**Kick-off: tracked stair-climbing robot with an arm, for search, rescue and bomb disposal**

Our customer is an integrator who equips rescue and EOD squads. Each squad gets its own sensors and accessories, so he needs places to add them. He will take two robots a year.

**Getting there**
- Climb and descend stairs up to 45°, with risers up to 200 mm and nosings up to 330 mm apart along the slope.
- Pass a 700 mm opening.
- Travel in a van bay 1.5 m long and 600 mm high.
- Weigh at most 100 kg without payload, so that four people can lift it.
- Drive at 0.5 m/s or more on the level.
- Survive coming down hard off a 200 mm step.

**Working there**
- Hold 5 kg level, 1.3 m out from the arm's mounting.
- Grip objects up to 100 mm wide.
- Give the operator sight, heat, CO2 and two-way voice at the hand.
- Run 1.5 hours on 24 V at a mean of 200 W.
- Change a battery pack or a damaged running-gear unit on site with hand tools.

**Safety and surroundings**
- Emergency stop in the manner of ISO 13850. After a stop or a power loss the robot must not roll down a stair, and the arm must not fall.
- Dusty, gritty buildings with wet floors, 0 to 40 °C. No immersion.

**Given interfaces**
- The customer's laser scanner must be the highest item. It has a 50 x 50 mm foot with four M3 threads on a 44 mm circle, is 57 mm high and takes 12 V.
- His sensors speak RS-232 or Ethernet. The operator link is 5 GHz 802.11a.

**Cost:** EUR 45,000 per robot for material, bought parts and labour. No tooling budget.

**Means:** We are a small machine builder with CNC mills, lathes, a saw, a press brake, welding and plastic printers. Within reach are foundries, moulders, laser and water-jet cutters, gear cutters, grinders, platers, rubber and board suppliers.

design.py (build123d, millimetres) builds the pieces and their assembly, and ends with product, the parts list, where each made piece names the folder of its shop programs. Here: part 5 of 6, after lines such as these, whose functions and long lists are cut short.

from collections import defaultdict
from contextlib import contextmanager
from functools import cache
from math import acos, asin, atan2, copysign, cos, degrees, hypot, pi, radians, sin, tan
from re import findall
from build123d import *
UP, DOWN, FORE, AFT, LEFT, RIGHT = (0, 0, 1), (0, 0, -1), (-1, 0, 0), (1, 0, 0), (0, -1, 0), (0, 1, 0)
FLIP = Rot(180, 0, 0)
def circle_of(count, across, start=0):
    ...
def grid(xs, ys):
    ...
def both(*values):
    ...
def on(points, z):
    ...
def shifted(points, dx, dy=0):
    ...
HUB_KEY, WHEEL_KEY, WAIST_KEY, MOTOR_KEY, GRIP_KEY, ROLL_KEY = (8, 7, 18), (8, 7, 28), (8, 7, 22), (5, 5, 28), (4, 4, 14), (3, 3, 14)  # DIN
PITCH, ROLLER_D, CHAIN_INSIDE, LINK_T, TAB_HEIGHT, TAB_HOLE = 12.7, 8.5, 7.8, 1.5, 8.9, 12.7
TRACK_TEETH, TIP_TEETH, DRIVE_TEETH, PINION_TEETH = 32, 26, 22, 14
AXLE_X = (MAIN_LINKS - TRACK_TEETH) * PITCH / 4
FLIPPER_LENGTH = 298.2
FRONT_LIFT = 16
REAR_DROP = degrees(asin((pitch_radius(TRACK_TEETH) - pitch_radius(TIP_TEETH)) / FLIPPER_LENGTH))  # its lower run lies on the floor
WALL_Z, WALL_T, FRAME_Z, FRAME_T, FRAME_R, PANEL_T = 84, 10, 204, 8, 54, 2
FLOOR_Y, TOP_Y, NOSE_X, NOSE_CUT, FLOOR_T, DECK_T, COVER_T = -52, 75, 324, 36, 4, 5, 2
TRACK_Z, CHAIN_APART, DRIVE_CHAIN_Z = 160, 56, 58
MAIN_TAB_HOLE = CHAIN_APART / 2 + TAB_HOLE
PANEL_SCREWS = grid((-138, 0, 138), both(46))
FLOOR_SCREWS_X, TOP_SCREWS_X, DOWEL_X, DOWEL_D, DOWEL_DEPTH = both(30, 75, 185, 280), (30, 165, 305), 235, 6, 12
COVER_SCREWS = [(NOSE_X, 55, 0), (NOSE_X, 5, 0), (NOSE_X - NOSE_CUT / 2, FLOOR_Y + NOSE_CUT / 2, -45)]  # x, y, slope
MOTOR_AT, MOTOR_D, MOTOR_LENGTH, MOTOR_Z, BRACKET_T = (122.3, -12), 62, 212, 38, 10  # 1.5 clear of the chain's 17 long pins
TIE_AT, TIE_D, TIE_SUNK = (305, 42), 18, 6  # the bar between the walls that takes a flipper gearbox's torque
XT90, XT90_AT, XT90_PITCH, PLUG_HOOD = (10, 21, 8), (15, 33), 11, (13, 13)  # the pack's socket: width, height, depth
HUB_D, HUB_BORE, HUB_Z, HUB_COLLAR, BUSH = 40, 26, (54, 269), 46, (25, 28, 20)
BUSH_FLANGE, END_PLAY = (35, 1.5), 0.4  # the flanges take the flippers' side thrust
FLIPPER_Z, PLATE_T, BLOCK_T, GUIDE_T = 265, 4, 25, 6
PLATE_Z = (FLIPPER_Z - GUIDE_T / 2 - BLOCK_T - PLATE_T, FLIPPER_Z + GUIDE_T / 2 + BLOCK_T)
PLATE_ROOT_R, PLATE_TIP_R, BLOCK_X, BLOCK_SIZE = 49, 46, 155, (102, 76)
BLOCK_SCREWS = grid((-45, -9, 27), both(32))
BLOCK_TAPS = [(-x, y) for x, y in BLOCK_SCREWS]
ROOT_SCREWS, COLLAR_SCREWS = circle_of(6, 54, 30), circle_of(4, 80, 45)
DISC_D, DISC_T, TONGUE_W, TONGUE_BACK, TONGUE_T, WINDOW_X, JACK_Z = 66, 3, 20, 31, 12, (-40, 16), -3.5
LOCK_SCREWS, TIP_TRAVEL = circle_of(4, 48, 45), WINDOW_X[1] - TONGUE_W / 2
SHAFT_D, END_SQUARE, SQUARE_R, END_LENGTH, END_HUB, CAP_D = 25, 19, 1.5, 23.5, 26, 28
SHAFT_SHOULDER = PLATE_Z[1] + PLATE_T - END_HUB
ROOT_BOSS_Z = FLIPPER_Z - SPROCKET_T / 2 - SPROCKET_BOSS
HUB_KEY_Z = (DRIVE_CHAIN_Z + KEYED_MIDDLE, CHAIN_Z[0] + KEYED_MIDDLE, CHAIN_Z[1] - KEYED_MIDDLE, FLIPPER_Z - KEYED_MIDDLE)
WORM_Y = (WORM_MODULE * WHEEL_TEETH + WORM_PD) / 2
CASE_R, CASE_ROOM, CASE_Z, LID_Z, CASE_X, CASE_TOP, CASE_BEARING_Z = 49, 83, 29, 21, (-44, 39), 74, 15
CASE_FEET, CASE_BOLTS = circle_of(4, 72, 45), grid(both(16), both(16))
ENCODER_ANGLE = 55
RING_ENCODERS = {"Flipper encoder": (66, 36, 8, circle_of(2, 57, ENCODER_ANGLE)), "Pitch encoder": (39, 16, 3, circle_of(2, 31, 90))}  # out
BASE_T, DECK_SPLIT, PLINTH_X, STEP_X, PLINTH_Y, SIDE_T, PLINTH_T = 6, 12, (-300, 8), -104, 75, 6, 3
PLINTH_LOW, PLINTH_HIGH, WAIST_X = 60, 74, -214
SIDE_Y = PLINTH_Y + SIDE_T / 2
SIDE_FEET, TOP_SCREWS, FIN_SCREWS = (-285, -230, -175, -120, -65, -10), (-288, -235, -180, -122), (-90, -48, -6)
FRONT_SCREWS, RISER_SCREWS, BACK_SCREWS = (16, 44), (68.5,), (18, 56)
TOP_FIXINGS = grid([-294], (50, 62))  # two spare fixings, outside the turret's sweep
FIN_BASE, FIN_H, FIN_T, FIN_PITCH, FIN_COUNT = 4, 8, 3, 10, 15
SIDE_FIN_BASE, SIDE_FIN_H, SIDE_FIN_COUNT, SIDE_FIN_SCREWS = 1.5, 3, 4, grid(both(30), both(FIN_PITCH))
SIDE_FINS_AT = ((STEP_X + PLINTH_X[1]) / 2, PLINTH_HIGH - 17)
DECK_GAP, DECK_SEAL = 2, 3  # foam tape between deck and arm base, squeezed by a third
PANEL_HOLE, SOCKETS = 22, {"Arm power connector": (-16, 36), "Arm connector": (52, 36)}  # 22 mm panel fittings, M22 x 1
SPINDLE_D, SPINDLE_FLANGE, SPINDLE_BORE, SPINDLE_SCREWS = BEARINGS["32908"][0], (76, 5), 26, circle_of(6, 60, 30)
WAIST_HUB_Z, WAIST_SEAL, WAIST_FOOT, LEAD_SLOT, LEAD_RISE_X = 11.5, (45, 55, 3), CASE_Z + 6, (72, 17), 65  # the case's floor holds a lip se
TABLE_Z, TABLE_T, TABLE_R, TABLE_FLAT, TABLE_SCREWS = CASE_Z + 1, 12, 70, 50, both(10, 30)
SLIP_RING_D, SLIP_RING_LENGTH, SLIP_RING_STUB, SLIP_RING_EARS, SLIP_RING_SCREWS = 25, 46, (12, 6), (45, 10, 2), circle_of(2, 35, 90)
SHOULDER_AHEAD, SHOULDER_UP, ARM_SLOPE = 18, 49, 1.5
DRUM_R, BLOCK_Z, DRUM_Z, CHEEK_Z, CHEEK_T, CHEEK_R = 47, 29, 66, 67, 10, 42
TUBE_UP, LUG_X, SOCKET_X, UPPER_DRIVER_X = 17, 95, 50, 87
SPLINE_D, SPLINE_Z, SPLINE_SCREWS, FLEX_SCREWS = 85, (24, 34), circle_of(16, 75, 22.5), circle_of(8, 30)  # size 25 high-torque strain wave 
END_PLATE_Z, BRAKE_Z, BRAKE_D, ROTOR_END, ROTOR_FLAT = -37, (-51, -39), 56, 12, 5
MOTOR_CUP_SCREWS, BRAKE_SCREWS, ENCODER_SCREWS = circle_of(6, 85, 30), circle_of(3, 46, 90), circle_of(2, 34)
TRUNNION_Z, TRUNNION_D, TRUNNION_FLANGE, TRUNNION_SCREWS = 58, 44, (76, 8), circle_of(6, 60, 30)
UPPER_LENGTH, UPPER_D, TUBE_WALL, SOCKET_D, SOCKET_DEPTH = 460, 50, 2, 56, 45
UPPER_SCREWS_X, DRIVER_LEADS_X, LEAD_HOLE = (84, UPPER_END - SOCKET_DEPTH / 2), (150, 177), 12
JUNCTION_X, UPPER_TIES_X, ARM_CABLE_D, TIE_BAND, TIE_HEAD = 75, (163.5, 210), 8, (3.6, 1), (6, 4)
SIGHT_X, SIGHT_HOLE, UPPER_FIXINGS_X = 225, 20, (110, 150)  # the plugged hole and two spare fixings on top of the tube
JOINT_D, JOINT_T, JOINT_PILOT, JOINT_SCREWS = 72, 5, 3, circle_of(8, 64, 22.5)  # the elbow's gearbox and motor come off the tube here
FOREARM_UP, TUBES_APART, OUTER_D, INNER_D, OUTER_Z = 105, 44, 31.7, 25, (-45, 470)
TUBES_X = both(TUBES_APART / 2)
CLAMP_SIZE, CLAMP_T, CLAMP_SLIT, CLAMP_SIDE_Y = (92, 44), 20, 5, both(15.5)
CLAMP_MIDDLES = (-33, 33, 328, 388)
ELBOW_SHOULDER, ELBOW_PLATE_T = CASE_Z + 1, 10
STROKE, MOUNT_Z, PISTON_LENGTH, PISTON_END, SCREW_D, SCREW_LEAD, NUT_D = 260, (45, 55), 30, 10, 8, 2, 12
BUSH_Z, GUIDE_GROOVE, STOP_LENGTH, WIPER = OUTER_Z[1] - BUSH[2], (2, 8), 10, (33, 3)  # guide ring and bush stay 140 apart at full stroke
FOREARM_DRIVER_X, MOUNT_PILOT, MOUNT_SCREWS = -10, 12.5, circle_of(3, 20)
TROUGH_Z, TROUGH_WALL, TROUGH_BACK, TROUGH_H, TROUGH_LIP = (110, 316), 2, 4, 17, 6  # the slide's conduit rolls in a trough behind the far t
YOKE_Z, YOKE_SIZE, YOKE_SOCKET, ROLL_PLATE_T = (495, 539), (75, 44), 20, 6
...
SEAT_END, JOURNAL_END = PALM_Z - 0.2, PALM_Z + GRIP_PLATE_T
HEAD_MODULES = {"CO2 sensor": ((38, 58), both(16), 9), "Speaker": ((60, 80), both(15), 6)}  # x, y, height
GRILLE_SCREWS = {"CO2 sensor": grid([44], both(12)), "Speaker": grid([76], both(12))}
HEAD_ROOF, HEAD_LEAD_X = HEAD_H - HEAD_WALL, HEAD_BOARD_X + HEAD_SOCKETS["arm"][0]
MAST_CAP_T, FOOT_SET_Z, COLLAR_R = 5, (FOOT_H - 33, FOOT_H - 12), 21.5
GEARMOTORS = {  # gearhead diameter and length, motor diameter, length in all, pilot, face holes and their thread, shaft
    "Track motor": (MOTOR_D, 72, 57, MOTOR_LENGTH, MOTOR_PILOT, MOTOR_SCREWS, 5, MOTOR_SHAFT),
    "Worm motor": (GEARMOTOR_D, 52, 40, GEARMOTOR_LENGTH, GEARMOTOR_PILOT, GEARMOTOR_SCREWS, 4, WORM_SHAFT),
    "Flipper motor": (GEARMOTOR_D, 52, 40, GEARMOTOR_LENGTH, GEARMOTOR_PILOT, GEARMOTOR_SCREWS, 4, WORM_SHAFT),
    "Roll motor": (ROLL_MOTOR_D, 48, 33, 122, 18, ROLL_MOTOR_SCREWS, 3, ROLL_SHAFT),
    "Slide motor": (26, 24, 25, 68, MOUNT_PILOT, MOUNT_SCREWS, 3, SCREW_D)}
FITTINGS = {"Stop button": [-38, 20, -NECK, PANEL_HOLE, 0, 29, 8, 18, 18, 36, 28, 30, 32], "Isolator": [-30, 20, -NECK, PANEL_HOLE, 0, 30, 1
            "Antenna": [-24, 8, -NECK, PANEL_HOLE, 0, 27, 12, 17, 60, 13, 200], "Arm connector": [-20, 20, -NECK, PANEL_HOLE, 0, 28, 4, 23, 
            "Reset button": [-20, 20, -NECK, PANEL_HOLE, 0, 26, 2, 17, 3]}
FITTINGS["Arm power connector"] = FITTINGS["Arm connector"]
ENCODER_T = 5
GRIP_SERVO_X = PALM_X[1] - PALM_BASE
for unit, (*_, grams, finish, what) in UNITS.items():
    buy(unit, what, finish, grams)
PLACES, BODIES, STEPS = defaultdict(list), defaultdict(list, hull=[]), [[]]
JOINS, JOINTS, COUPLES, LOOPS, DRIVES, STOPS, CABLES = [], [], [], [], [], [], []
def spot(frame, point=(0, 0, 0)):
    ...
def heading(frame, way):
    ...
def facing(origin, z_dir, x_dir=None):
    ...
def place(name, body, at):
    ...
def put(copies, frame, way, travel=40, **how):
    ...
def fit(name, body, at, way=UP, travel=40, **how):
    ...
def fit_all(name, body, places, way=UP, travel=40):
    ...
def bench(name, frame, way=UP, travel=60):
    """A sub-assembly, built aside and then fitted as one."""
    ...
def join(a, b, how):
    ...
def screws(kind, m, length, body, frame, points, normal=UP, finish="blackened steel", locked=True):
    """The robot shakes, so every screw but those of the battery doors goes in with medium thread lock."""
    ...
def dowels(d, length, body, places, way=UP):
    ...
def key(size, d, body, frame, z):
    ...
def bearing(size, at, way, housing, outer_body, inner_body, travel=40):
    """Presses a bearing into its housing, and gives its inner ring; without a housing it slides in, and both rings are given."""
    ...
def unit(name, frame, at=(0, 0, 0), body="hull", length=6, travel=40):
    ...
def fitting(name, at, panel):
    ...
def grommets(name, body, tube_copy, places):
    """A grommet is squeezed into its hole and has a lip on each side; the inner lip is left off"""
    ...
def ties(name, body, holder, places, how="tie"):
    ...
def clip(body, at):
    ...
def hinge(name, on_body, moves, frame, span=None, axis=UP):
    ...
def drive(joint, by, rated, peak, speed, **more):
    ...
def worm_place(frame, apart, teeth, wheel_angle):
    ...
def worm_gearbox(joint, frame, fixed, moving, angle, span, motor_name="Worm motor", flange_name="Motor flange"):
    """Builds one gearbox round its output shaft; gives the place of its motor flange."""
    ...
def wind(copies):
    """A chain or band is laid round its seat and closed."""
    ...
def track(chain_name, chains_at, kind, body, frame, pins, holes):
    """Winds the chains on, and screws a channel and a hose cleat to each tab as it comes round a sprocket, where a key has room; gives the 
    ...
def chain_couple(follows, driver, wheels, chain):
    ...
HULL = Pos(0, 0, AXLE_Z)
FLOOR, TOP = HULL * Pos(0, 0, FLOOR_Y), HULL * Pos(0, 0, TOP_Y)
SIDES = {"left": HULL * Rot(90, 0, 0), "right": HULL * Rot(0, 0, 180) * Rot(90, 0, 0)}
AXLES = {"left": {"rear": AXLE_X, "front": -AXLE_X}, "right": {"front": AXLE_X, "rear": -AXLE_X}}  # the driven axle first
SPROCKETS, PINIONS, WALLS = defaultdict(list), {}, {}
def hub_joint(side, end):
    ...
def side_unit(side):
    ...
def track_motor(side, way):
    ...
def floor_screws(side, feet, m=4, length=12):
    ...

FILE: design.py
def flipper(side, end):
    body, hub, tip_body = end + " flippers", hub_joint(side, end), f"{side} {end} tip"
    axle, mirrored = SIDES[side] * Pos(AXLES[side][end], 0, 0), side == "right"
    frame = axle * Rot(0, 0, 180 - FLIPPER_ANGLE[end] if mirrored else FLIPPER_ANGLE[end])
    middle, tip = frame * Pos(0, 0, FLIPPER_Z), frame * Pos(FLIPPER_LENGTH, 0, 0)
    inside, outside = PLATE_Z[0], PLATE_Z[1] + PLATE_T

    def tension_block(name, at):
        with bench(f"{side} {end} {name.lower()}", at):
            fit(name, body, at)
            screws("hex", 5, 16, body, at, [(WINDOW_X[0] + 3.5, 0, JACK_Z)], FORE)

    key(HUB_KEY, HUB_D, hub, axle, HUB_KEY_Z[3])
    with bench(f"{side} {end} flipper", frame, UP, 90):
        fit("Inner flipper plate", body, frame * Pos(0, 0, inside))
        collar = fit("Root collar", body, frame * Pos(0, 0, inside + PLATE_T))
        screws("sunk", 4, 12, body, frame, on(COLLAR_SCREWS, inside), DOWN)
        ring = bearing("6811", frame * Pos(0, 0, ROOT_BOSS_Z), UP, collar, body, hub)
        join(root := fit("Track sprocket", hub, axle * Pos(0, 0, FLIPPER_Z)), ring, "press")
        fit("Spacer block", body, middle * Pos(BLOCK_X, 0, -GUIDE_T / 2) * Rot(0, 180, 0), DOWN)
        fit("Flipper guide", body, middle * Pos(0, 0, -GUIDE_T / 2))
        fit("Spacer block", body, middle * Pos(BLOCK_X, 0, GUIDE_T / 2))
        screws("sunk", 4, 45, body, frame, on(shifted(BLOCK_TAPS, BLOCK_X), inside), DOWN, finish="zinc steel")
        tension_block("Inner tension block", tip * Pos(0, 0, inside) * FLIP)
        with bench(tip_body, tip):
            tooth = far_tooth(FLIPPER_PINS[end], FLIPPER_LENGTH, TIP_TEETH)
            idler = fit("Tip sprocket", tip_body, tip * Pos(0, 0, FLIPPER_Z) * Rot(0, 0, -tooth if mirrored else tooth))
            rings = [bearing("6002", tip * Pos(0, 0, ROOT_BOSS_Z + TIP_SEAT_W + TIP_RING[2]), UP, idler, tip_body, body)]
            fit("Tip ring", body, tip * Pos(0, 0, ROOT_BOSS_Z + TIP_SEAT_W), DOWN)
            rings.append(bearing("6002", tip * Pos(0, 0, ROOT_BOSS_Z), DOWN, idler, tip_body, body))
            pin = fit("Tip axle", body, tip, UP, 60)
            for ring in rings:
                join(ring, pin, "press")
            fit("Tip spacer", body, tip * Pos(0, 0, inside + TONGUE_T), DOWN)
        screws("sunk", 6, 20, body, tip, [(0, 0, inside - DISC_T)], DOWN)
        run = middle * FLIP if mirrored else middle
        chain, = track(f"{end.title()} flipper chain", [run], "Flipper", body, run, FLIPPER_PINS[end], TAB_HOLE)
        with bench(f"{side} {end} outer plate", frame):
            fit("Outer flipper plate", body, frame * Pos(0, 0, PLATE_Z[1]))
            fit("Root hub", body, frame * Pos(0, 0, SHAFT_SHOULDER), DOWN)
            screws("sunk", 5, 12, body, frame, on(ROOT_SCREWS, outside))
        screws("sunk", 4, 45, body, frame, on(shifted(BLOCK_SCREWS, BLOCK_X), outside), finish="zinc steel")
        tension_block("Tension block", tip * Pos(0, 0, outside))
        screws("sunk", 6, 20, body, tip, [(0, 0, outside + DISC_T)])
        screws("button", 4, 8, body, tip, on(LOCK_SCREWS, inside - DISC_T), DOWN)
    end_cap(body, frame * Pos(0, 0, outside))
    hinge(tip_body, body, tip_body, tip)
    chain_couple(tip_body, hub, [root, idler], chain)


def end_cap(body, at, length=20):
    fit("End cap", body, at)
    screws("sunk", 6, length, body, at, [(0, 0, 3)])


# Floor and electronics
fit("Floor", "hull", FLOOR * Pos(0, 0, -FLOOR_T))
for name, at in FLOOR_UNITS.items():
    unit(name, FLOOR, at)
fit_all("Tray post", "hull", [FLOOR * Pos(*p) for p in TRAY_POSTS], UP, 130)
screws("sunk", 4, 12, "hull", FLOOR, on(TRAY_POSTS, -FLOOR_T), DOWN)

# Hull and drive
with bench("left side", SIDES["left"], UP, 60):
    side_unit("left")
floor_screws("left", WALL_FEET)
track_motor("left", DOWN)
track_motor("right", UP)
TORQUE_ARMS = {side: frame * Pos(AXLE_X, 0, -CASE_Z - BRACKET_T) * Rot(0, 0, ARM_ANGLE) for side, frame in SIDES.items()}
for side, end in (("left", "rear"), ("right", "front")):
    floor_screws(side, MOTOR_BRACKET_FEET, 5, 16)
    put([place("Tie bar", "hull", SIDES[side] * Pos(*TIE_AT))], HULL, RIGHT)
    with bench(end + " gearbox", HULL, RIGHT, 600):
        worm_gearbox(end + " flippers", SIDES[side] * Pos(AXLE_X, 0, 0), "hull", end + " flippers", FRONT_LIFT if end == "front" else -REAR_DROP, [-180, 180], "Flipper motor")
        fit("Torque arm", "hull", TORQUE_ARMS[side], DOWN, 280)
        screws("sunk", 5, 20, "hull", TORQUE_ARMS[side], on(ARM_SCREWS, 0), DOWN)
        face = TORQUE_ARMS[side] * Rot(0, 0, 2 * ENCODER_ANGLE) * FLIP  # the encoder reads the shaft itself, so a slip of the clutch loses nothing
        ring, _ = put([place("Flipper encoder ring", end + " flippers", face), place("Flipper encoder", "hull", face)], face, UP, 280)
        join(ring, f"Cross shaft-{len(PLACES['Cross shaft'])}", "glue")
        screws("sunk", 3, 16, "hull", face, on(RING_ENCODERS["Flipper encoder"][3], RING_ENCODERS["Flipper encoder"][2]))
TRAY = FLOOR * Pos(0, 0, TRAY_POST + TRAY_T)
with bench("board tray", TRAY, RIGHT, 320):
    fit("Board tray", "hull", TRAY * Pos(0, 0, -TRAY_T))
    for name, at, holes in zip(("Controller board", "Controller board", "Power board"), CONTROLLERS_AT + [POWER_BOARD_AT], BOARD_SCREWS):
        fit_all("Board spacer", "hull", [TRAY * Pos(*p) for p in holes])
        fit(name, "hull", TRAY * Pos(*at, BOARD_SPACER))
        screws("button", 3, 10, "hull", TRAY, on(holes, BOARD_SPACER + BOARD_T))
    unit("Inertial unit", TRAY, IMU_AT)
screws("button", 4, 10, "hull", TRAY, on(TRAY_POSTS, 0))
with bench("right side", SIDES["right"], UP, 260):
    side_unit("right")
floor_screws("right", WALL_FEET)
for side, frame in SIDES.items():
    screws("set", 5, 8, "hull", TORQUE_ARMS[side], [(ARM_REACH, TIE_D / 2 + 8, BRACKET_T / 2)], RIGHT)
    wind([chain := place("Drive chain", "hull", frame * Pos(AXLE_X, 0, DRIVE_CHAIN_Z) * Rot(0, 0, DRIVE_ANGLE))])
    chain_couple(side + " pinion", side + " track", [SPROCKETS[side + " track"][2], PINIONS[side]], chain)
    run = frame * Pos(-AXLE_X, 0, TRACK_Z)
    for k, chain in enumerate(track("Main chain", [run * hand * Pos(0, 0, CHAIN_APART / 2) for hand in (FLIP, Pos())], "Main", "hull", run, MAIN_PINS, MAIN_TAB_HOLE)):
        chain_couple(side + " idler", side + " track", [SPROCKETS[side + " track"][k], SPROCKETS[side + " idler"][k]], chain)
    fit("Side panel", "hull", frame * Pos(0, 0, FRAME_Z + FRAME_T))
    screws("button", 4, 8, "hull", frame, on(PANEL_SCREWS, FRAME_Z + FRAME_T + PANEL_T), finish="zinc steel", locked=False)
    fit("End cover", "hull", frame, AFT)
    for x, y, slope in COVER_SCREWS:
        out = polar(1, radians(slope))
        screws("button", 4, 10, "hull", frame, [(x + COVER_T * out[0], y + COVER_T * out[1], z) for z in TOP_SCREWS_Y], (*out, 0))

for side in SIDES:
    for end in AXLES[side]:
        flipper(side, end)

# Rear deck and mast
DECK = TOP * Pos(0, 0, DECK_T)
MAST = DECK * Pos(MAST_X, 0, 0)
with bench("deck", DECK):
    fit("Deck", "hull", TOP)
    for name, at in DECK_FITTINGS.items():
        fitting(name, DECK * Pos(*at) * Rot(0, 0, 90 * (name == "Arm connector")), DECK_T)
    fit("Grommet", "hull", TOP * Pos(*GROMMET_AT))
    join(fit("Deck seal", "hull", TOP * Pos(DECK_SPLIT + DECK_GAP, 0), FORE), "Deck-1", "glue")
    unit("Access point", TOP * Pos(*ACCESS_POINT_AT[:2]) * FLIP)
    ties("Loom", "hull", "Deck-1", [TOP * Pos(x, LOOM_Y) * Rot(0, 0, 90) * FLIP for x in LOOM_TIES_X], "glue")
    fit("Mast foot", "hull", MAST)
    screws("sunk", 4, 12, "hull", MAST, on(FOOT_SCREWS, -DECK_T), DOWN)
    mast = fit("Mast tube", "hull", MAST, UP, 60)
    screws("set", 5, 6, "hull", MAST, [(0, -MAST_D / 2 - 6, z) for z in FOOT_SET_Z], LEFT)
    for k, (high, turn) in enumerate(COLLARS):
        at = MAST * Pos(0, 0, high) * Rot(0, 0, turn)
        join(fit("Mast collar", "hull", at, UP, MAST_TOP - high + 10), mast, "clamp")
        screws("cap", 4, 16, "hull", at, [(-9, COLLAR_SCREW_Y, COLLAR_T / 2)], FORE)
        if k:
            unit("Front camera" if turn else "Rear camera", at * facing((COLLAR_PAD, 0, COLLAR_T / 2), AFT, RIGHT), length=8)
    grommets("Mast", "hull", mast, [MAST * Pos(0, 0, z) for z in MAST_LEADS])
    with bench("scanner", MAST):
        join(fit("Mast cap", "hull", at := MAST * Pos(0, 0, MAST_TOP)), mast, "glue")
        fit("Laser scanner", "hull", at * Pos(0, 0, MAST_CAP_T))
        screws("sunk", 3, 10, "hull", at, on(SCANNER_SCREWS, 0), DOWN)
screws("button", 6, 16, "hull", DECK, on(DECK_SCREWS, 0))

# Arm
BASE = TOP * Pos(0, 0, BASE_T)
WAIST = BASE * Pos(WAIST_X, 0, WAIST_FOOT)
SHOULDER = WAIST * Pos(-SHOULDER_AHEAD, 0, TABLE_Z + TABLE_T + SHOULDER_UP) * Rot(90, 0, 0)
UPPER = SHOULDER * Rot(0, 0, ARM_SLOPE)
UPPER_TUBE = UPPER * facing((0, TUBE_UP, 0), AFT, DOWN)
ELBOW = UPPER * Pos(UPPER_LENGTH, TUBE_UP - WORM_Y, 0)
FOREARM = ELBOW * facing((0, FOREARM_UP, 0), FORE, UP)
WRIST = FOREARM * facing((0, 0, WRIST_Z), AFT, UP)
CHEEKS = WRIST * Rot(0, 0, WRIST_DOWN)
HAND = CHEEKS * Pos(HAND_OUT, 0, 0) * Rot(90, 0, 0)
IDLER_CHEEK = CHEEKS * FLIP * Pos(0, 0, WRIST_CHEEK_Z)
SWITCHES_Z, SWITCH_ANGLE = (MOUNT_Z[1] + 10, MOUNT_Z[1] + STROKE - 8), 135
UPPER_DRIVER = UPPER * facing((UPPER_DRIVER_X, TUBE_UP, -BLOCK_Z), DOWN, RIGHT)  # on the far side
FOREARM_DRIVER = FOREARM * facing((FOREARM_DRIVER_X, CLAMP_SIZE[1] / 2, 0), RIGHT, UP)


def plinth():
    fit("Arm base", "hull", TOP)
    with bench("waist gearbox", WAIST, UP):
        worm_gearbox("waist", WAIST * Rot(0, 0, 180), "hull", "turret", 180, [-180, 180])
    screws("sunk", 5, 16, "hull", TOP, on(shifted(CASE_FEET, WAIST_X), 0), DOWN)
    capsule = TOP * Pos(WAIST_X, 0)
    rotor, _ = put([place("Slip ring rotor", "turret", capsule), place("Slip ring", "hull", capsule)], capsule, DOWN, 60)
    screws("sunk", 3, 6, "hull", capsule, on(SLIP_RING_SCREWS, 0), DOWN)
    bush = fit("Slip ring bush", "turret", capsule * Pos(0, 0, SLIP_RING_LENGTH + 1))
    for gripped in (rotor, "Waist spindle-1"):
        join(bush, gripped, "press")
    fit_all("Plinth side", "hull", [BASE * Pos(0, y + SIDE_T / 2, 0) * Rot(90, 0, 0) for y in both(SIDE_Y)], RIGHT, 80)
    screws("sunk", 3, 12, "hull", TOP, on(grid(SIDE_FEET, both(SIDE_Y)), 0), DOWN)
    fit("Plinth top", "hull", BASE * Pos(0, 0, PLINTH_LOW))
    screws("sunk", 3, 10, "hull", BASE, on(grid(TOP_SCREWS, both(SIDE_Y)), PLINTH_LOW + PLINTH_T))
    screws("button", 3, 6, "hull", BASE, on(TOP_FIXINGS, PLINTH_LOW + PLINTH_T))
    for name, x, out, heights in (("Plinth front", PLINTH_X[0], -1, FRONT_SCREWS), ("Plinth riser", STEP_X, -1, RISER_SCREWS), ("Plinth back", PLINTH_X[1], 1, BACK_SCREWS)):
        at = BASE * facing((x, 0, 0), (out, 0, 0), (0, out, 0))
        if name == "Plinth back":
            with bench("connector panel", at, UP, 30):
                fit(name, "hull", at)
                for (connector, place_at), turn in zip(SOCKETS.items(), (-PLUG_LEAN, -90)):
                    fitting(connector, at * Pos(*place_at, PLINTH_T) * Rot(0, 0, turn), PLINTH_T)
        else:
            fit(name, "hull", at, UP, 10)
        screws("button", 3, 8, "hull", at, on(grid(both(SIDE_Y), heights), PLINTH_T))
        if name == "Plinth front":
            unit("Front lamp", at * Pos(0, 0, PLINTH_T), LAMP_AT)
    with bench("finned cover", BASE):
        fit("Finned cover", "hull", at := BASE * Pos(0, 0, PLINTH_HIGH))
        unit("Waist driver", at * FLIP, WAIST_DRIVER_AT)
    screws("button", 3, 10, "hull", at, on(grid(FIN_SCREWS, both(SIDE_Y)), FIN_BASE))
    for s in (-1, 1):
        fit("Side fins", "hull", at := BASE * facing((SIDE_FINS_AT[0], s * PLINTH_W / 2, SIDE_FINS_AT[1]), (-s, 0, 0), UP), RIGHT)
        screws("button", 3, 6, "hull", at, [(x, SIDE_FIN_BASE, z) for z, x in SIDE_FIN_SCREWS], RIGHT)
    fit("Turntable", "turret", WAIST * Pos(0, 0, TABLE_Z))
    screws("sunk", 5, 12, "turret", WAIST, on(SPINDLE_SCREWS, TABLE_Z + TABLE_T))

def shoulder_drum():
    """Builds the drum: motor, brake, encoder and strain wave gear, between its two bearings."""
    arm, rotor = "upper arm", "shoulder rotor"
    drum = fit("Shoulder block", arm, UPPER)
    rings = [bearing("6902", UPPER * Pos(0, 0, ROTOR_BEARING_Z[1]), DOWN, drum, arm, rotor, 50)]
    with bench("shoulder motor", UPPER, DOWN, 70):
        shaft = fit("Rotor shaft", rotor, UPPER)
        motor = put([place("Shoulder stator", arm, UPPER), place("Shoulder rotor", rotor, UPPER)], UPPER, DOWN, 60)
    join(motor[0], drum, "glue")
    join(motor[1], shaft, "glue")
    with bench("motor end plate", UPPER, DOWN):
        rings.append(bearing("6902", UPPER * Pos(0, 0, ROTOR_BEARING_Z[0]), UP, fit("Motor end plate", arm, UPPER), arm, rotor))
    for ring in rings:
        join(ring, shaft, "press")
    join(put([place("Shoulder brake", arm, UPPER), place("Brake hub", rotor, UPPER)], UPPER, DOWN)[1], shaft, "glue")
    screws("sunk", 3, 20, arm, UPPER, on(BRAKE_SCREWS, BRAKE_Z[0]), DOWN)
    join(fit("Encoder magnet", rotor, UPPER * Pos(0, 0, BRAKE_Z[0] - 2), DOWN), shaft, "glue")
    fit("Shoulder encoder", arm, UPPER, DOWN)
    screws("sunk", 3, 10, arm, UPPER, on(ENCODER_SCREWS, BRAKE_Z[0] - ENCODER_T), DOWN)
    cup = fit("Brake cup", arm, UPPER, DOWN)
    screws("cap", 3, 35, arm, UPPER, on(MOTOR_CUP_SCREWS, BRAKE_CUP_SEAT), DOWN)
    bearing("6808", UPPER * Pos(0, 0, -DRUM_Z), DOWN, cup, arm, "turret")
    _, flexspline, generator = put([place("Circular spline", arm, UPPER), place("Flexspline", "turret", SHOULDER), place("Wave generator", rotor, UPPER)], UPPER, UP)
    join(generator, shaft, "glue")
    cup = fit("Gear cup", arm, UPPER)
    screws("cap", 4, 40, arm, UPPER, on(SPLINE_SCREWS, GEAR_CUP_SEAT))
    bearing("6808", UPPER * Pos(0, 0, DRUM_SEAT), UP, cup, arm, "turret")
    hinge("shoulder", "turret", arm, SHOULDER, [0, 180])
    hinge(rotor, arm, rotor, UPPER)
    COUPLES.append({"follows": rotor, "drive": "shoulder", "ratio": 160, "between": [generator, flexspline], "unit": True})
    drive("shoulder", motor, 140, 229, 20, brake=True)  # 1.3 N m x 160 at 68%


def upper_arm():
    upper = fit("Upper tube", "upper arm", UPPER_TUBE)
    grommets("Upper arm", "upper arm", upper, [UPPER_TUBE * Pos(0, 0, z) * Rot(0, 0, -90) for z in DRIVER_LEADS_X])
    ties("Arm", "upper arm", upper, [UPPER_TUBE * Pos(0, 0, z) * Rot(0, 0, -90) * FLIP for z in UPPER_TIES_X])
    join(fit("Sight plug", "upper arm", UPPER_TUBE * Pos(0, 0, SIGHT_X), RIGHT, 8), upper, "press")
    screws("button", 3, 6, "upper arm", UPPER_TUBE, [(0, UPPER_D / 2, z) for z in UPPER_FIXINGS_X], RIGHT)
    join(fit("Elbow socket", "upper arm", ELBOW * facing((CASE_X[0], WORM_Y, 0), AFT, RIGHT), UP, 60), upper, "glue")
    join(upper, "Shoulder block-1", "glue")
    for s in (-1, 1):
        screws("button", 3, 6, "upper arm", UPPER, [(UPPER_SCREWS_X[1], TUBE_UP, s * SOCKET_D / 2)], (0, 0, s))
    with bench("elbow gearbox", UPPER, AFT, 170):
        flange_at = worm_gearbox("elbow", ELBOW, "upper arm", "forearm", 90, [-180, 0], flange_name="Elbow flange")
        screws("button", 5, 8, "upper arm", ELBOW, on(CASE_FEET, -CASE_Z), DOWN)  # these seal the holes that take a torque arm on the flippers
    screws("cap", 4, 12, "upper arm", flange_at, on(JOINT_SCREWS, JOINT_Z - JOINT_T), DOWN)


def forearm():
    far, near = (FOREARM * Pos(x, 0, 0) for x in TUBES_X)
    clamps = fit_all("Tube clamp", "forearm", [FOREARM * Pos(0, 0, z) for z in CLAMP_MIDDLES])
    outers = fit_all("Outer tube", "forearm", [far, near], UP, 460)
    for clamp, z in zip(clamps, CLAMP_MIDDLES):
        screws("cap", 5, 30, "forearm", FOREARM, [(0, CLAMP_SIZE[1] / 2 - 5, z)], RIGHT)
        for outer in outers:
            join(clamp, outer, "clamp")
    join(fit("Forearm rest", "forearm", FOREARM * facing((0, -CLAMP_SIZE[1] / 2, CLAMP_MIDDLES[2]), LEFT, AFT)), clamps[2], "glue")
    inners = []
    for at, outer in zip((far, near), outers):
        with bench(f"telescope {len(inners) + 1}", at, UP, 440):
            if at is far:
                face = at * Pos(0, 0, MOUNT_Z[0])
                motor, screw, nut = put([place("Slide motor", "forearm", face), place("Slide motor shaft", "lead screw", face), place("Lead nut", "slide", at * Pos(0, 0, MOUNT_Z[1]))], at, UP)
                stop = fit("Slide mount", "forearm", at, UP, 320)
                screws("sunk", 3, 16, "forearm", at, on(MOUNT_SCREWS, MOUNT_Z[1]))
                piston = fit("Slide piston", "slide", at * Pos(0, 0, MOUNT_Z[1]), UP, 320)
                join(nut, piston, "glue")
                STOPS.append({"joint": "slide", "at": 0, "between": [piston, stop]})
            else:
                piston = fit("Slide piston", "slide", at * Pos(0, 0, MOUNT_Z[1]))
                join(fit("Piston magnet", "slide", at * Pos(0, 0, MOUNT_Z[1]), DOWN), piston, "glue")
            inners.append(fit("Inner tube", "slide", at, UP, 320))
            join(inners[-1], piston, "glue")
            join(collar := fit("Slide stop", "slide", at * Pos(0, 0, BUSH_Z - STROKE), UP, 340), inners[-1], "glue")
            wind([place("Guide ring", "slide", at * Pos(0, 0, MOUNT_Z[1] + GUIDE_GROOVE[0] + 0.1))])
        if at is near:
            fit("Slide mount", "forearm", at, DOWN, 110)
        for x, y in circle_of(2, OUTER_D, 90):
            screws("button", 3, 6, "forearm", at, [(x, y, MOUNT_MIDDLE)], (x, y, 0))
        # The bush is potted in epoxy with the inner tube in it, so it lines up whatever the drawn bore does
        join(bush := fit("Slide bush", "forearm", at * Pos(0, 0, OUTER_Z[1]) * FLIP, DOWN, 80), outer, "glue")
        join(fit("Slide wiper", "forearm", at * Pos(0, 0, OUTER_Z[1] + BUSH_FLANGE[1]), UP, 60), bush, "glue")
        join(fit("Tube plug", "forearm", at * Pos(0, 0, OUTER_Z[0]), DOWN), outer, "press")
    STOPS.append({"joint": "slide", "at": STROKE, "between": [collar, bush]})
    unit("Forearm driver", FOREARM_DRIVER, body="forearm", length=8)
    for z in CLAMP_MIDDLES[:2]:
        clip("forearm", FOREARM * facing((-FOREARM_DRIVER_X, CLAMP_SIZE[1] / 2, z), RIGHT, AFT))
    with bench("cable trough", FOREARM, FORE):
        fit("Cable trough", "forearm", FOREARM)
        unit("Forearm junction", floor := FOREARM * facing((SLIDE_JUNCTION_AT[0], TROUGH_FLOOR, SLIDE_JUNCTION_AT[1]), RIGHT, UP), body="forearm", length=10, travel=70)
        fit_all("Junction nut", "forearm", [floor * Pos(*p, -TROUGH_WALL) * FLIP for p in ears("Forearm junction")])
    screws("button", 5, 12, "forearm", FOREARM, TROUGH_SCREWS, FORE)
    # The reed switches feel the piston's magnet near each end, and give the encoder its zero
    for switch in fit_all("Limit switch", "forearm", [near * Pos(0, 0, z) * Rot(0, 0, SWITCH_ANGLE) for z in SWITCHES_Z], AFT, 20):
        join(switch, outers[1], "glue")
    JOINTS.append({"name": "slide", "type": "slide", "on": "forearm", "moves": "slide", "at": spot(FOREARM, (0, 0, OUTER_Z[1])), "axis": heading(FOREARM, UP), "range": [0, STROKE]})
    hinge("lead screw", "forearm", "lead screw", far * Pos(0, 0, MOUNT_Z[0]))
    COUPLES.append({"follows": "lead screw", "drive": "slide", "ratio": -360 / SCREW_LEAD, "between": [screw, nut], "unit": True})
    drive("slide", [motor, screw], 200, 400, 50)
    return inners


def pitch_drive():
    """Builds the wrist's barrel: motor, brake, encoder and strain wave gear. The brake's cover is the idler cheek's pivot."""
    roll, rotor = "wrist", "pitch rotor"
    housing = fit("Wrist housing", roll, WRIST)
    rings = [bearing("688", WRIST * Pos(0, 0, PITCH_WEB_Z[0]), DOWN, housing, roll, rotor, 50)]
    with bench("pitch motor", WRIST, DOWN):
        shaft = fit("Pitch shaft", rotor, WRIST)
        motor = put([place("Pitch stator", roll, WRIST), place("Pitch rotor", rotor, WRIST)], WRIST, DOWN, 50)
    join(motor[0], housing, "glue")
    encoder_at = WRIST * Pos(0, 0, PITCH_BRAKE_Z[1])
    bonded = [motor[1], fit("Pitch encoder ring", rotor, encoder_at, DOWN), fit("Pitch brake hub", rotor, WRIST, DOWN)]
    with bench("pitch brake", WRIST, DOWN):
        pivot = fit("Brake cover", roll, WRIST)
        rings.append(bearing("685", WRIST * Pos(0, 0, PITCH_ENDS[0]), UP, pivot, roll, rotor))
        fit("Pitch brake", roll, WRIST)
        screws("sunk", 3, 10, roll, WRIST, on(PITCH_BRAKE_SCREWS, -COVER_Z), DOWN)
        fit("Pitch encoder", roll, encoder_at)
        screws("sunk", 3, 8, roll, encoder_at, on(RING_ENCODERS["Pitch encoder"][3], RING_ENCODERS["Pitch encoder"][2]))
    screws("button", 3, 10, roll, WRIST, on(BRAKE_COVER_SCREWS, -COVER_Z), DOWN)
    with bench("idler cheek", CHEEKS, DOWN):  # pressed on while the barrel's open end can still lie on the anvil
        join(bearing("6802", IDLER_CHEEK, DOWN, fit("Idler cheek", "hand", IDLER_CHEEK), "hand", roll), pivot, "press")
    _, generator = put([place("Pitch spline", roll, WRIST), place("Pitch wave generator", rotor, WRIST)], WRIST, UP)
    with bench("pitch output", WRIST):
        output_ring = bearing("6806", WRIST * Pos(0, 0, OUTPUT_SEAT), UP, fit("Gear cover", roll, WRIST), roll, "hand")
        join(output_ring, fit("Pitch hub", "hand", CHEEKS), "press")
        flexspline = fit("Pitch flexspline", "hand", CHEEKS, DOWN)
        screws("cap", 4, 8, "hand", CHEEKS, on(PITCH_FLEX_SCREWS, PITCH_FLEX_Z - PITCH_FLEX_BOSS[1]), DOWN)
    screws("button", 3, 30, roll, WRIST, on(PITCH_SPLINE_SCREWS, COVER_Z))
    for at, normal in STEM_SCREW_PLACES:
        screws("button", 3, 6, roll, WRIST, [at], normal)
    for ring in rings:
        join(ring, shaft, "press")
    for piece in (*bonded, generator):
        join(piece, shaft, "glue")
    hinge("wrist pitch", roll, "hand", WRIST, [-90 - WRIST_DOWN, 90 - WRIST_DOWN])
    hinge(rotor, roll, rotor, WRIST)
    COUPLES.append({"follows": rotor, "drive": "wrist pitch", "ratio": -100, "between": [generator, flexspline], "unit": True})
    drive("wrist pitch", motor, 10, 28, 60, brake=True)  # 0.2 N m (0.56 peak) x 100 at 50%


def wrist():
    roll, pinion_at = "wrist", FOREARM * Pos(ROLL_APART, 0, 0) * Rot(0, 0, 90)
    face, plate_top = FOREARM * Pos(ROLL_APART, 0, YOKE_Z[1]), YOKE_Z[1] + ROLL_PLATE_T
    hinge("wrist roll", "slide", roll, FOREARM * Pos(0, 0, ROLL_GEAR_Z), [-180, 180])
    pitch_drive()
    gear = fit("Roll gear", roll, FOREARM, DOWN)
    screws("sunk", 4, 16, roll, FOREARM, on(STEM_SCREWS, ROLL_GEAR_Z), DOWN)
    with bench("roll motor", FOREARM, DOWN):
        fit("Roll plate", "slide", FOREARM * Pos(0, 0, YOKE_Z[1]))
        motor = put([place("Roll motor", "slide", face), place("Roll motor shaft", "roll pinion", pinion_at * Pos(0, 0, YOKE_Z[1]))], FOREARM, DOWN)
        screws("sunk", 3, 12, "slide", FOREARM, on(shifted(ROLL_MOTOR_SCREWS, ROLL_APART), plate_top))
        key(ROLL_KEY, ROLL_SHAFT, "roll pinion", pinion_at, YOKE_Z[1] + ROLL_KEY_Z)
        pinion = fit("Roll pinion", "roll pinion", pinion_at)
        screws("set", 4, 5, "roll pinion", pinion_at, [(0, -ROLL_SHAFT / 2 - 5, PINION_SCREW_Z)], LEFT)
    _, inner = bearing("RB2008", FOREARM * Pos(0, 0, ROLL_SEAT), DOWN, None, "slide", roll)
    fit("Roll retainer", roll, FOREARM * Pos(0, 0, ROLL_SEAT), DOWN)
    screws("cap", 3, 10, roll, FOREARM, on(RETAINER_SCREWS, ROLL_SEAT - RETAINER_T), DOWN)
    join(fit("Cable bush", roll, FOREARM * Pos(0, 0, ROLL_SEAT - RETAINER_T), DOWN), gear, "snap")
    yoke = fit("Wrist yoke", "slide", FOREARM, DOWN)
    screws("cap", 4, 50, "slide", FOREARM, on(YOKE_BOLTS, YOKE_Z[0]), DOWN)
    join(inner, gear, "press")
    for side, name in ((1, "Upper gear guard"), (-1, "Lower gear guard")):
        fit(name, "slide", FOREARM, (0, side, 0))
        screws("button", 3, 20, "slide", FOREARM, guard_screws(side), (0, side, 0))
    fit("Camera riser", "slide", camera_at := FOREARM * facing((0, YOKE_SIZE[1] / 2, YOKE_CAMERA_Z), RIGHT, FORE))
    unit("Wrist camera", camera_at * Pos(0, 0, CAMERA_RISER[2]), body="slide", length=20)
    unit("Pitch driver", FOREARM * facing((0, -YOKE_SIZE[1] / 2, YOKE_DRIVER_Z), LEFT, AFT), body="slide", length=8)
    ties("Motor", "slide", motor[0], [pinion_at * Pos(0, 0, z) * FLIP for z in ROLL_TIES_Z])
    hinge("roll pinion", "slide", "roll pinion", face)
    COUPLES.append({"follows": "roll pinion", "drive": "wrist roll", "ratio": -1, "between": [pinion, gear]})
    drive("wrist roll", motor, 9.5, 14, 60, brake=True)
    return yoke


def finger(side, frame, wheel_angle):
    """One four-bar finger; gives its worm wheel."""
    crank, link, jaw = side + " finger", side + " link", side + " jaw"
    pivot, heel = (frame * Pos(*p) * Rot(0, 0, FINGER_SHUT) for p in (PIVOT, LINK_PIVOT))
    knuckle = frame * Pos(*PIVOT) * Pos(*polar(FINGER_LENGTH, radians(FINGER_SHUT)))
    with bench(crank, frame, LEFT):
        printed = fit("Jaw", jaw, knuckle)
        join(fit("Jaw pad", jaw, knuckle * Pos(JAW_LENGTH, JAW_FACE - PAD_T) * Rot(0, 0, TOE_IN) * Rot(-90, 0, 0)), printed, "glue")
        links = [fit("Finger link", link, heel * Pos(0, 0, z), way) for z, way in ((LINK_Z, UP), (-LINK_Z - FINGER_T, DOWN))]
        pins = dowels(PIN_D, 20, link, [knuckle * Pos(*LINK_OFFSET, -10)]) + dowels(PIN_D, 40, link, [heel * Pos(0, 0, -20)])
        with bench(side + " cranks", frame, RIGHT):
            arbor = fit("Gripper arbor", crank, at := frame * Pos(*PIVOT) * Rot(0, 0, wheel_angle))
            key(GRIP_KEY, ARBOR_D, crank, at, 0)
            join(wheel := fit("Gripper wheel", crank, at), arbor, "press")
            cranks = [fit("Finger crank", crank, pivot * Pos(0, 0, z), way) for z, way in ((CRANK_Z, UP), (-CRANK_Z - FINGER_T, DOWN))]
        pin, = dowels(PIN_D, 28, crank, [knuckle * Pos(0, 0, -14)])
    for pair in [(a, b) for a in links for b in pins] + [(a, pin) for a in cranks]:
        join(*pair, "press")
    hinge("grip" if side == "right" else crank, "hand", crank, pivot, [0, FINGER_SWING] if side == "right" else None, DOWN)
    hinge(link, "hand", link, heel, axis=DOWN)
    hinge(jaw, crank, jaw, knuckle)
    LOOPS.append({"between": [link, jaw], "at": spot(knuckle, (*LINK_OFFSET, 0)), "axis": heading(frame, UP)})
    return wheel


def gripper():
    worm_at = worm_place(HAND * Pos(*PIVOT), -PIVOT[1], GRIP_TEETH, FINGER_SHUT)
    fit("Palm", "hand", HAND)
    servo = put([place("Gripper servo", "hand", HAND), place("Gripper servo shaft", "grip worm", worm_at * Pos(0, 0, GRIP_SERVO_X - PIVOT[0]) * Rot(0, 0, 90))], HAND, FORE)
    screws("sunk", 3, 12, "hand", HAND, [(PALM_X[1], y, z) for y, z in GRIP_SERVO_SCREWS], AFT)
    with bench("gripper worm", worm_at, UP, 20):  # pressed together off the servo, and then slid on
        worm = fit("Gripper worm", "grip worm", worm_at)
        put([place(f"Thrust bearing {washer} washer", body, worm_at * Pos(0, 0, THRUST_Z)) for washer, body in (("shaft", "grip worm"), ("housing", "hand"))], worm_at, UP, 20)
        with bench("nose block", HAND, AFT, 14):
            join(bearing("685", worm_at * Pos(0, 0, NOSE_BEARING_Z), UP, fit("Nose block", "hand", HAND), "hand", "grip worm"), worm, "press")
    screws("set", 3, 4, "grip worm", worm_at, [(0, GRIP_SHAFT / 2 + 3.5, GRIP_SCREW_Z)], RIGHT)
    wheels = [finger("right", HAND, FINGER_SHUT), finger("left", HAND * FLIP, FINGER_SHUT + 180)]  # an odd number of teeth lets one wheel serve both sides
    fit("Gripper plate", "hand", HAND * Pos(0, 0, -JOURNAL_END), DOWN)
    screws("button", 3, 10, "hand", HAND, on(GRIP_PLATE_SCREWS, -JOURNAL_END), DOWN)
    fit("Gripper plate", "hand", HAND * Pos(0, 0, PALM_Z))
    for s in (-1, 1):
        screws("button", 3, 10, "hand", HAND, on(NOSE_SCREWS, s * JOURNAL_END), (0, 0, s))
    board = HAND * Pos(HEAD_BOARD_X, 0, JOURNAL_END)
    fit_all("Head spacer", "hand", [board * Pos(*p) for p in board_holes(HEAD_BOARD)])
    fit("Head board", "hand", board * Pos(0, 0, HEAD_SPACER))
    screws("button", 3, 8, "hand", board, on(board_holes(HEAD_BOARD), HEAD_SPACER + BOARD_T))
    with bench("search head", HAND):
        head = fit("Search head", "hand", at := HAND * Pos(0, 0, JOURNAL_END))
        for name in HEAD_EYES:
            join(fit(name, "hand", at, FORE, 4), head, "glue")
        for name in HEAD_MODULES:
            fit(name, "hand", at, DOWN)
            screws("button", 3, 6, "hand", at, on(GRILLE_SCREWS[name], HEAD_H))
    screws("button", 3, 30, "hand", at, on(GRIP_PLATE_SCREWS, HEAD_ROOF))
    hinge("grip worm", "hand", "grip worm", worm_at)
    COUPLES.append({"follows": "grip worm", "drive": "grip", "ratio": -GRIP_TEETH, "between": [worm, wheels[0]]})
    COUPLES.append({"follows": "left finger", "drive": "grip worm", "ratio": -1 / GRIP_TEETH, "between": [wheels[1], worm]})
    drive("grip", servo, 10, 20, 17)  # both fingers: 1 N m x 31 at 35%, 100 N at each jaw


for side, frame in SIDES.items():
    pin, = dowels(DOWEL_D, 16, "hull", [TOP * Pos(-DOWEL_X, TOP_SCREWS_Y[side == "right"], -11)])
    join(pin, WALLS[side], "press")
with bench("arm", TOP, UP, 30):
    plinth()
    for s in (-1, 1):
        for pin in dowels(DOWEL_D, 20, "turret", [SHOULDER * facing((*p, s * (CHEEK_Z - 11)), (0, 0, s)) for p in CHEEK_DOWELS]):
            join(pin, "Turntable-1", "press")
        fit("Turret cheek", "turret", SHOULDER * Pos(0, 0, CHEEK_Z if s > 0 else -CHEEK_Z - CHEEK_T), (0, 0, s))
        screws("cap", 6, 25, "turret", SHOULDER, on(CHEEK_SCREWS, s * (CHEEK_Z + CHEEK_T)), (0, 0, s))
    with bench("shoulder drum", SHOULDER, RIGHT, 100):
        shoulder_drum()
        unit("Shoulder junction", UPPER * facing((JUNCTION_X, TUBE_UP - BLOCK_Z, 0), LEFT, UP), body="upper arm", length=8)  # under the lug
    fit("Friction shim", "turret", SHOULDER)  # dry, between degreased faces
    for name, at in (("Idler trunnion", SHOULDER * FLIP), ("Trunnion", SHOULDER)):
        fit(name, "turret", at)
        screws("sunk", 5, 16, "turret", at, on(TRUNNION_SCREWS, TRUNNION_FACE))
    screws("cap", 6, 30, "turret", SHOULDER, on(FLEX_SCREWS, TRUNNION_RECESS))
    with bench("upper arm", UPPER, AFT, 60):
        upper_arm()
    for kind, s in (("set", -1), ("button", 1)):
        screws(kind, 4, 6, "upper arm", UPPER, [(UPPER_SCREWS_X[0], TUBE_UP, s * BLOCK_Z)], (0, 0, s))
    unit("Upper arm driver", UPPER_DRIVER, body="upper arm", length=8, travel=15)
    ELBOW_CHEEKS = [ELBOW * Rot(0, 0, 90) * side * Pos(0, 0, ELBOW_SHOULDER) for side in (Pos(), FLIP)]
    for at in ELBOW_CHEEKS:
        fit("Elbow spacer", "forearm", at * Pos(0, 0, -ELBOW_SHOULDER))
        fit("Elbow cheek", "forearm", at)
        end_cap("forearm", at * Pos(0, 0, END_HUB))
    with bench("forearm", FOREARM, RIGHT):
        inner_tubes = forearm()
    for at in ELBOW_CHEEKS:
        screws("sunk", 5, 16, "forearm", at, [(y, x, END_HUB) for x, y in ELBOW_SCREWS])
    with bench("wrist", FOREARM, UP):
        yoke = wrist()
    for inner_tube in inner_tubes:
        join(inner_tube, yoke, "glue")
    screws("set", 4, 12, "slide", FOREARM, [(x, YOKE_SIZE[1] / 2, YOKE_PIN_Z) for x in TUBES_X], RIGHT)
    unit("Wrist junction", FOREARM * facing((0, YOKE_SIZE[1] / 2, YOKE_JUNCTION_Z), RIGHT, FORE), body="slide", length=8)
    with bench("hand", CHEEKS, UP, 12):
        gripper()
        fit("Drive cheek", "hand", CHEEKS * Pos(0, 0, WRIST_CHEEK_Z))
        screws("sunk", 4, 12, "hand", CHEEKS, on(PALM_SCREWS, WRIST_CHEEK_Z + WRIST_CHEEK_T))
    end_cap("hand", CHEEKS * Pos(0, 0, WRIST_CHEEK_Z + WRIST_CHEEK_T), 16)
    screws("sunk", 4, 12, "hand", IDLER_CHEEK, on(PALM_SCREWS, WRIST_CHEEK_T))
    clip("hand", IDLER_CHEEK * Pos(*CHEEK_CLIP, WRIST_CHEEK_T) * Rot(0, 0, 90))
screws("cap", 6, 20, "hull", BASE, on(BASE_SCREWS, 0))
ties("Coil", "hull", "Deck-1", [DECK * Pos(*COIL_AT) * Rot(0, 0, turn) * Pos(COIL_R * cos(pi / 6), 0) for turn in COIL_TIES], "glue")


# ---- Wiring
# 24 V rail: two plug-in 11.1 V 20 Ah packs in series, so that neither can charge the other, each through its 80 A fuse, then the isolator; 25 A running, 100 A for seconds.
# Every lead that only these fuses protect is 10 mm2 silicone wire, good for 100 A: PLUS and MINUS.
# Motor rail: 24 V behind the contactor, on the 150 A bus bars. Track driver, flipper driver and branch fuses each have their own pair from there; no driver passes current on.
# Stop circuit: the button drops a latch on the power board, which only the reset button sets again; the controller's watchdog relay follows it. Their 12 V RUN line feeds the
# contactor's coil and the enable input of every driver, and controller 2 reads it. Without RUN, bridges and brake outputs are off and the springs close the brakes of tracks,
# flippers, waist, shoulder, elbow, wrist pitch and wrist roll, also while the track motors feed the rail on a descent.
# Branch fuses, behind the left door: 30 A from the motor rail to the slip ring (4 mm2), 20 A to the waist (2.5 mm2), 7.5 A from the isolator to the converter.
# 12 V rail: converter, 8 A, shared out and fused on the power board, which has two free sockets of 1 A for added sensors. 5 V rail: regulator on the power board, 1 A, for both controller boards and the inertial unit.
# Track motors, brakes and encoders: track driver (2 x 30 A). Flipper motors, brakes and shaft encoders: flipper driver (2 x 15 A). Both take RS-232 from controller 2.
# Waist motor, brake and encoder: waist driver, 9.5 A rated and 17 A peak, on two poles of the arm power connector; its other two poles go straight to the slip ring.
# Slip ring: 2 x 3 ways of 10 A for the arm (18.5 A with all drives at their rating, 30 A with shoulder and elbow at their peak); 2 A ways, straight from the arm connector,
# for CAN, RUN, 12 V, two videos and audio.
# Shoulder junction: 4 mm2 on to the upper arm driver, and 7.5 A for all beyond the elbow (0.75 mm2). Wrist junction: 5 A for the pitch driver and 3 A for the gripper
# (0.5 mm2 each), 1 A for the 12 V of wrist camera and search head (0.25 mm2).
# Shoulder and elbow motors, brakes and encoders: upper arm driver. Slide motor, limit switches, roll motor and its brake: forearm driver. Pitch motor, brake and encoder: pitch driver.
# These drivers, the waist's and the gripper's servo are on the CAN bus. It has 120 ohm at its two ends only, on the head board and on controller 2: SW1 is on there, and off on controller 1.
# Head board: makes 5 V and 3.3 V from 12 V, switches the lamp, drives the speaker, and sends the thermal array and the CO2 reading to controller 1 on CAN.
# Video server: front, rear, wrist and head camera, microphone and speaker; it passes its 12 V on to the two cameras on the mast.
# Scanner, inertial unit and both controllers: serial servers. Servers, computer and access point: network switch. Antenna: 50 ohm coaxial lead to the access point.
# A lead with several cores, or a bundle of leads, is drawn as one
PLUS, MINUS, MOTOR, SUPPLY, SIGNAL, ETHERNET = (6.5, "red rubber"), (6.5, "black rubber"), (6, "black rubber"), (3.5, "#b8402a rubber"), (3, "grey rubber"), (3.5, "blue rubber")
ARM_POWER, WAIST_LEAD, RETURN, COAX, THIN = (10, "black rubber"), (5, "black rubber"), (3.5, "black rubber"), (3, "#a0785a rubber"), (1.5, "grey rubber")
ARM_CORES, BUNDLE, RUN, LEAD = [(4, "red rubber"), (4, "black rubber")], (5, "grey rubber"), (3, "yellow rubber"), (LEAD_D, "black rubber")


def cable(lead, *legs, bend=3.2):
    """A cable through corners, each leg being (body, frame, corner, corner ...); bend: its radius in diameters."""
    d, finish = lead
    corners = [(body, Vector(spot(frame, p))) for body, frame, *points in legs for p in points]
    ways = [(b - a).normalized() for (_, a), (_, b) in zip(corners, corners[1:])]
    marks = [(*corners[0], ways[0])]
    for (body, corner), before, after in zip(corners[1:], ways, ways[1:]):
        back = bend * d * tan(radians(before.get_angle(after)) / 2)
        marks += [(body, corner - before * back, before), (body, corner + after * back, after)]
    marks.append((*corners[-1], ways[-1]))
    marks = [mark for mark, ahead in zip(marks, marks[1:] + [None]) if not ahead or (ahead[1] - mark[1]).length > 0.5]
    CABLES.append({"d": d, "finish": finish, "through": [[body, [round(v, 2) for v in p], [round(v, 4) for v in way]] for body, p, way in marks]})


def terminal(name, point, way=UP, copy=1):
    """Where a lead leaves a piece, in the hull's frame."""
    return HULL.inverse() * PLACES[name][copy - 1] * facing(point, way)


def socket(name, k, copy=1):
    return terminal(name, (*sockets(name)[k], UNITS[name][2] + PLUG[2]), UP, copy)


def side_plug(name, k, aside=0):
    """The end of a cable at a socket in the side of one of the arm's units."""
    at, way = side_sockets(name)[k]
    body = next(body for body, members in BODIES.items() if name + "-1" in members)
    return body, PLACES[name][0], tuple(Vector(at) + Vector(way) * PLUG[2] + Vector(0, aside))


def controller(copy, name):
    return terminal("Controller board", (*CONTROLLER_SOCKETS[name], BOARD_T + HEADER_H), UP, copy)


def power(name):
    return terminal("Power board", (*POWER_SOCKETS[name], BOARD_T + HEADER_H))


def pin(name, x, y, copy=1):
    return terminal(name, (x, y, FITTINGS[name][0]), DOWN, copy)


def pole(copy, sign):
    return terminal("Battery plug", (PLUG_HOOD[0], sign * XT90_PITCH / 2, PLUG_HOOD[1] / 2), AFT, copy)

def tail(name, copy):
    return terminal(name, (0, 0, -GEARMOTORS[name][3]), DOWN, copy)


def waist_tail():
    """The waist motor ends close to the plinth's back, so its lead leaves the end cap upward."""
    return facing(tail("Worm motor", 1).position + Vector(-8, 0, GEARMOTORS["Worm motor"][2] / 2), UP)


def wire(lead, start, moves, end, before=()):
    """A lead in the hull; each move goes straight to the places named on its axes, or to the end's."""
    here, goal = (dict(zip("xyz", at.position)) for at in (start, end))
    corners = [*before, tuple(here.values())]
    for move in moves.split():
        here |= {axis: float(to or goal[axis]) for axis, to in findall("([xyz])([^xyz]*)", move)}
        corners.append(tuple(here.values()))
    cable(lead, ("hull", HULL, *corners))


def down_the_mast(x, y):
    return facing((MAST_X + x, y, TOP_Y - 2), DOWN)


def camera_lead(name, k, x):
    """From a mast camera round to its hole in the tube."""
    start, level = terminal(name, (0, -UNITS[name][1] / 2, 6)).position, TOP_Y + DECK_T + MAST_LEADS[k]
    return [tuple(start), (start.X, 0, level), (start.X, 30, level), (MAST_X + x, 30, level), (MAST_X + x, 4, level)]


def scanner_lead(x):
    return [(MAST_X + x, -4, TOP_Y + DECK_T + MAST_TOP + MAST_CAP_T)]


def in_loom(k):
    """The y and z of a lead in the ties under the deck, counted from the top."""
    return f"y{LOOM_Y}z{TOP_Y - TIE_BAND[1] - (k + 0.5) * LOOM_BUNDLE[1] / 3}"


def button_terminal(name, way):
    """The leads enter a button's contact block from the side, above the drive chain."""
    end, across = FITTINGS[name][:2]
    return terminal(name, (way[0] * across / 2, way[1] * across / 2, end + 4), way)


def stud(x, y):
    return pin("Isolator", 4.5 * x, 4.5 * y)


def plinth_pin(side):
    return pin("Arm connector", 0, 5 * side, 2)


def deck_pin(k):
    return pin("Arm connector", *circle_of(6, 13)[k])


def power_plug():
    """From the leaning plug on the plinth to the line of the deck's grommet."""
    outlet = terminal("Arm power connector", (0, -PLUG_OUT[1], PLUG_OUT[0])).position
    return [tuple(outlet), (*GROMMET_AT, outlet.Z - (outlet.Y - GROMMET_AT[1]) / tan(radians(PLUG_LEAN)))]


def power_pin(k):
    return pin("Arm power connector", *circle_of(4, 12, 45 + PLUG_LEAN)[k])


def encoder_lead(copy):
    outside, magnet, thick, _ = RING_ENCODERS["Flipper encoder"]
    return terminal("Flipper encoder", ((outside + magnet) / 4, 0, thick), UP, copy)


def slip_ring_lead(y):
    """Along the slot in the arm base, under the waist's case."""
    return [(WAIST_X + x, y, TOP_Y + BASE_T / 2) for x in (SLIP_RING_D / 2 * cos(asin(2 * y / SLIP_RING_D)), LEAD_RISE_X)]


def out_of_the_slot(y):
    return facing((WAIST_X + LEAD_RISE_X, y, TOP_Y + 20), UP)


# Packs, main fuses, isolator, contactor and bus bars
wire(ARM_POWER, facing((*GROMMET_AT, TOP_Y), DOWN), "z43 x14y-76 xyz-13 z", socket("Branch fuses", 4), power_plug())
wire(PLUS, pole(1, 1), "y-124 xyz-11 z", socket("Main fuse", 1))
wire(PLUS, pole(2, 1), "y124 xyz-11 z", socket("Main fuse", 1, 2))
wire(PLUS, socket("Main fuse", 0), "z-16 xyz39 z", stud(-1, -1))
wire(PLUS, stud(1, -1), "z33 x78y-82z24 xyz-9 z", socket("Branch fuses", 5))
wire(PLUS, stud(1, 1), "z38 x66y-11z8 xyz7 z", socket("Contactor", 0))
wire(PLUS, socket("Contactor", 2), "z18 xyz-5 z", socket("Bus bars", 7))
wire(PLUS, socket("Bus bars", 6), "z-16 xyz4 z", socket("Track driver", 4))
wire(MINUS, socket("Bus bars", 2), "z-16 xyz4 z", socket("Track driver", 1))
wire(PLUS, socket("Bus bars", 5), "z-6 x42y15z27 xyz-14 z", socket("Flipper driver", 1))
wire(MINUS, socket("Bus bars", 1), "z-17 xyz5 z", socket("Flipper driver", 4))
wire(PLUS, socket("Bus bars", 4), "z-6 xyz-1 z", socket("Branch fuses", 0))
wire(MINUS, socket("Bus bars", 0), "z-17 xyz9 z", socket("Branch fuses", 1))
wire(MINUS, pole(2, -1), "y133 x-76y77z0 x-49y-10z-23 xyz-1 z", socket("Bus bars", 3))
wire(PLUS, pole(1, -1), "y-103 x-60y-72z-24 xyz7 z", socket("Main fuse", 0, 2))

# In the plinth
wire(WAIST_LEAD, waist_tail(), "z153 x-103y-33z147 x-88y-25z123 xyz112 z", socket("Waist driver", 3))
wire(ARM_CORES[0], out_of_the_slot(-5), "z107 x-63yz x", power_pin(3), slip_ring_lead(-5))
wire(ARM_CORES[1], out_of_the_slot(-0.5), "z107 x-10yz x", power_pin(0), slip_ring_lead(-0.5))
wire(BUNDLE, out_of_the_slot(4.5), "z111 x-15yz x", plinth_pin(0), slip_ring_lead(4.5))
wire(SUPPLY, power_pin(1), "x y z", socket("Waist driver", 1))
wire(RETURN, power_pin(2), "x-14 xyz127 z", socket("Waist driver", 2))
wire(SIGNAL, plinth_pin(1), "x-25 xyz128 z", socket("Waist driver", 0))
wire(SIGNAL, plinth_pin(-1), "x-11 x-42y46z126 x-230y53z135 x-299yz x", terminal("Front lamp", (0, 0, 0), DOWN))

# Motors, encoders and their drivers' commands
wire(MOTOR, tail("Track motor", 1), "y204 x80y174z41 x-3y111z12 xyz-2 z", socket("Track driver", 5))
wire(MOTOR, tail("Track motor", 2), "y-204 x-73y-172z38 xyz-11 z", socket("Track driver", 0))
wire(MOTOR, tail("Flipper motor", 1), "x11 x7y-36z61 x81y-57z51 xyz-16 z", socket("Flipper driver", 7))
wire(MOTOR, tail("Flipper motor", 2), "x-22 x80y41z42 xyz-16 z", socket("Flipper driver", 2))
wire(SIGNAL, encoder_lead(1), "y60 x108y24z23 xyz-19 z", socket("Flipper driver", 0))
wire(SIGNAL, encoder_lead(2), "y-55 x-120y-75z19 xyz-8 z", socket("Flipper driver", 3))
wire(SIGNAL, controller(2, "track"), "z41 xyz33 z", socket("Track driver", 2))
wire(SIGNAL, controller(2, "flipper"), "z45 x75y-38z37 xyz-22 z", socket("Flipper driver", 5))

# Stop circuit
wire(SUPPLY, power("coil"), "z43 x3y80z39 x-9y88z11 xyz-3 z", socket("Contactor", 1))
wire(RUN, power("track run"), "z46 x-46y-26z34 xyz33 z", socket("Track driver", 3))
wire(RUN, power("flipper run"), "z43 x91y-1z25 xyz-19 z", socket("Flipper driver", 6))
wire(RUN, power("arm run"), "z39 xyz52 z", deck_pin(2))
wire(SUPPLY, power("reset"), f"z52 x20y-16z69 x46z71 x62{in_loom(0)} x265 xy-44z y", button_terminal("Reset button", RIGHT))
wire(SUPPLY, power("button"), f"z39 x-12y-48z60 x58y-43z65 x76{in_loom(2)} x113 x128yz x", button_terminal("Stop button", FORE))
wire(SIGNAL, power("enable"), "z58 xyz38 z", controller(2, "stop"))

# 12 V and 5 V
wire(SUPPLY, socket("Branch fuses", 3), "z-10 xyz1 z", socket("Converter", 0))
wire(RETURN, socket("Branch fuses", 2), "z-11 x16y-13z-18 xyz-16 z", socket("Converter", 1))
wire(SUPPLY, socket("Converter", 2), "z-21 x-6y104z26 xyz54 z", power("12 V"))
wire(SUPPLY, power("5 V a"), "z42 x-20y22z45 x-27y-19z40 xyz44 z", controller(1, "5 V"))
wire(SUPPLY, power("5 V b"), "z39 x-18y27z45 xyz42 z", controller(2, "5 V"))
wire(SUPPLY, power("5 V c"), "z33 x-19y19z51 xyz42 z", socket("Inertial unit", 1))
wire(SUPPLY, power("arm"), "z43 xyz49 z", deck_pin(1))
wire(SUPPLY, power("left"), "z40 x24y-53z71 x121yz x", socket("Computer", 0))
wire(SUPPLY, power("right"), "z48 x-62y80z36 x-124yz x", socket("Video server", 0))
wire(SUPPLY, power("left serial"), "z55 x-101y4z28 xy-52z y", socket("Serial server", 0))
wire(SUPPLY, power("right serial"), "z51 xy44z y", socket("Serial server", 0, 2))
wire(SUPPLY, power("switch"), "z46 x-8y78z39 xyz-3 z", socket("Network switch", 5))
wire(SUPPLY, power("radio"), "z40 x53y49z48 xyz43 z", socket("Access point", 0))
wire(SUPPLY, down_the_mast(4, -4), "z63 x289y33z57 x31y49z53 xyz44 z", power("scanner"), scanner_lead(4))

# Data, video and radio
wire(ETHERNET, socket("Network switch", 0), "z-1 x83y64z35 xyz41 z", socket("Access point", 1))
wire(ETHERNET, socket("Network switch", 1), "z2 x105y53z21 xy42z y", socket("Serial server", 4, 2))
wire(ETHERNET, socket("Network switch", 2), "z4 x-70y10z9 xy-53z y", socket("Serial server", 4))
wire(ETHERNET, socket("Network switch", 3), "z10 x46y-8z1 x51y-87z7 x120yz x", socket("Computer", 1))
wire(ETHERNET, socket("Network switch", 4), "z8 x-63y116z-13 x-129yz x", socket("Video server", 1))
wire(COAX, terminal("Antenna", (-4, 0, -20), FORE), "x301 x282y52z49 xyz42 z", socket("Access point", 2))
wire(SIGNAL, controller(1, "host"), "z42 xy-49z y", socket("Serial server", 1))
wire(SIGNAL, controller(2, "host"), "z45 x145y2z19 xy54z y", socket("Serial server", 1, 2))
wire(SIGNAL, controller(1, "CAN"), "z45 x22y20z43 xyz44 z", pin("Arm connector", 0, 0))
wire(SIGNAL, controller(2, "CAN"), "z55 x104y1z25 xyz54 z", deck_pin(4))
wire(SIGNAL, socket("Inertial unit", 0), "z50 x129y42z29 xy50z y", socket("Serial server", 2, 2))
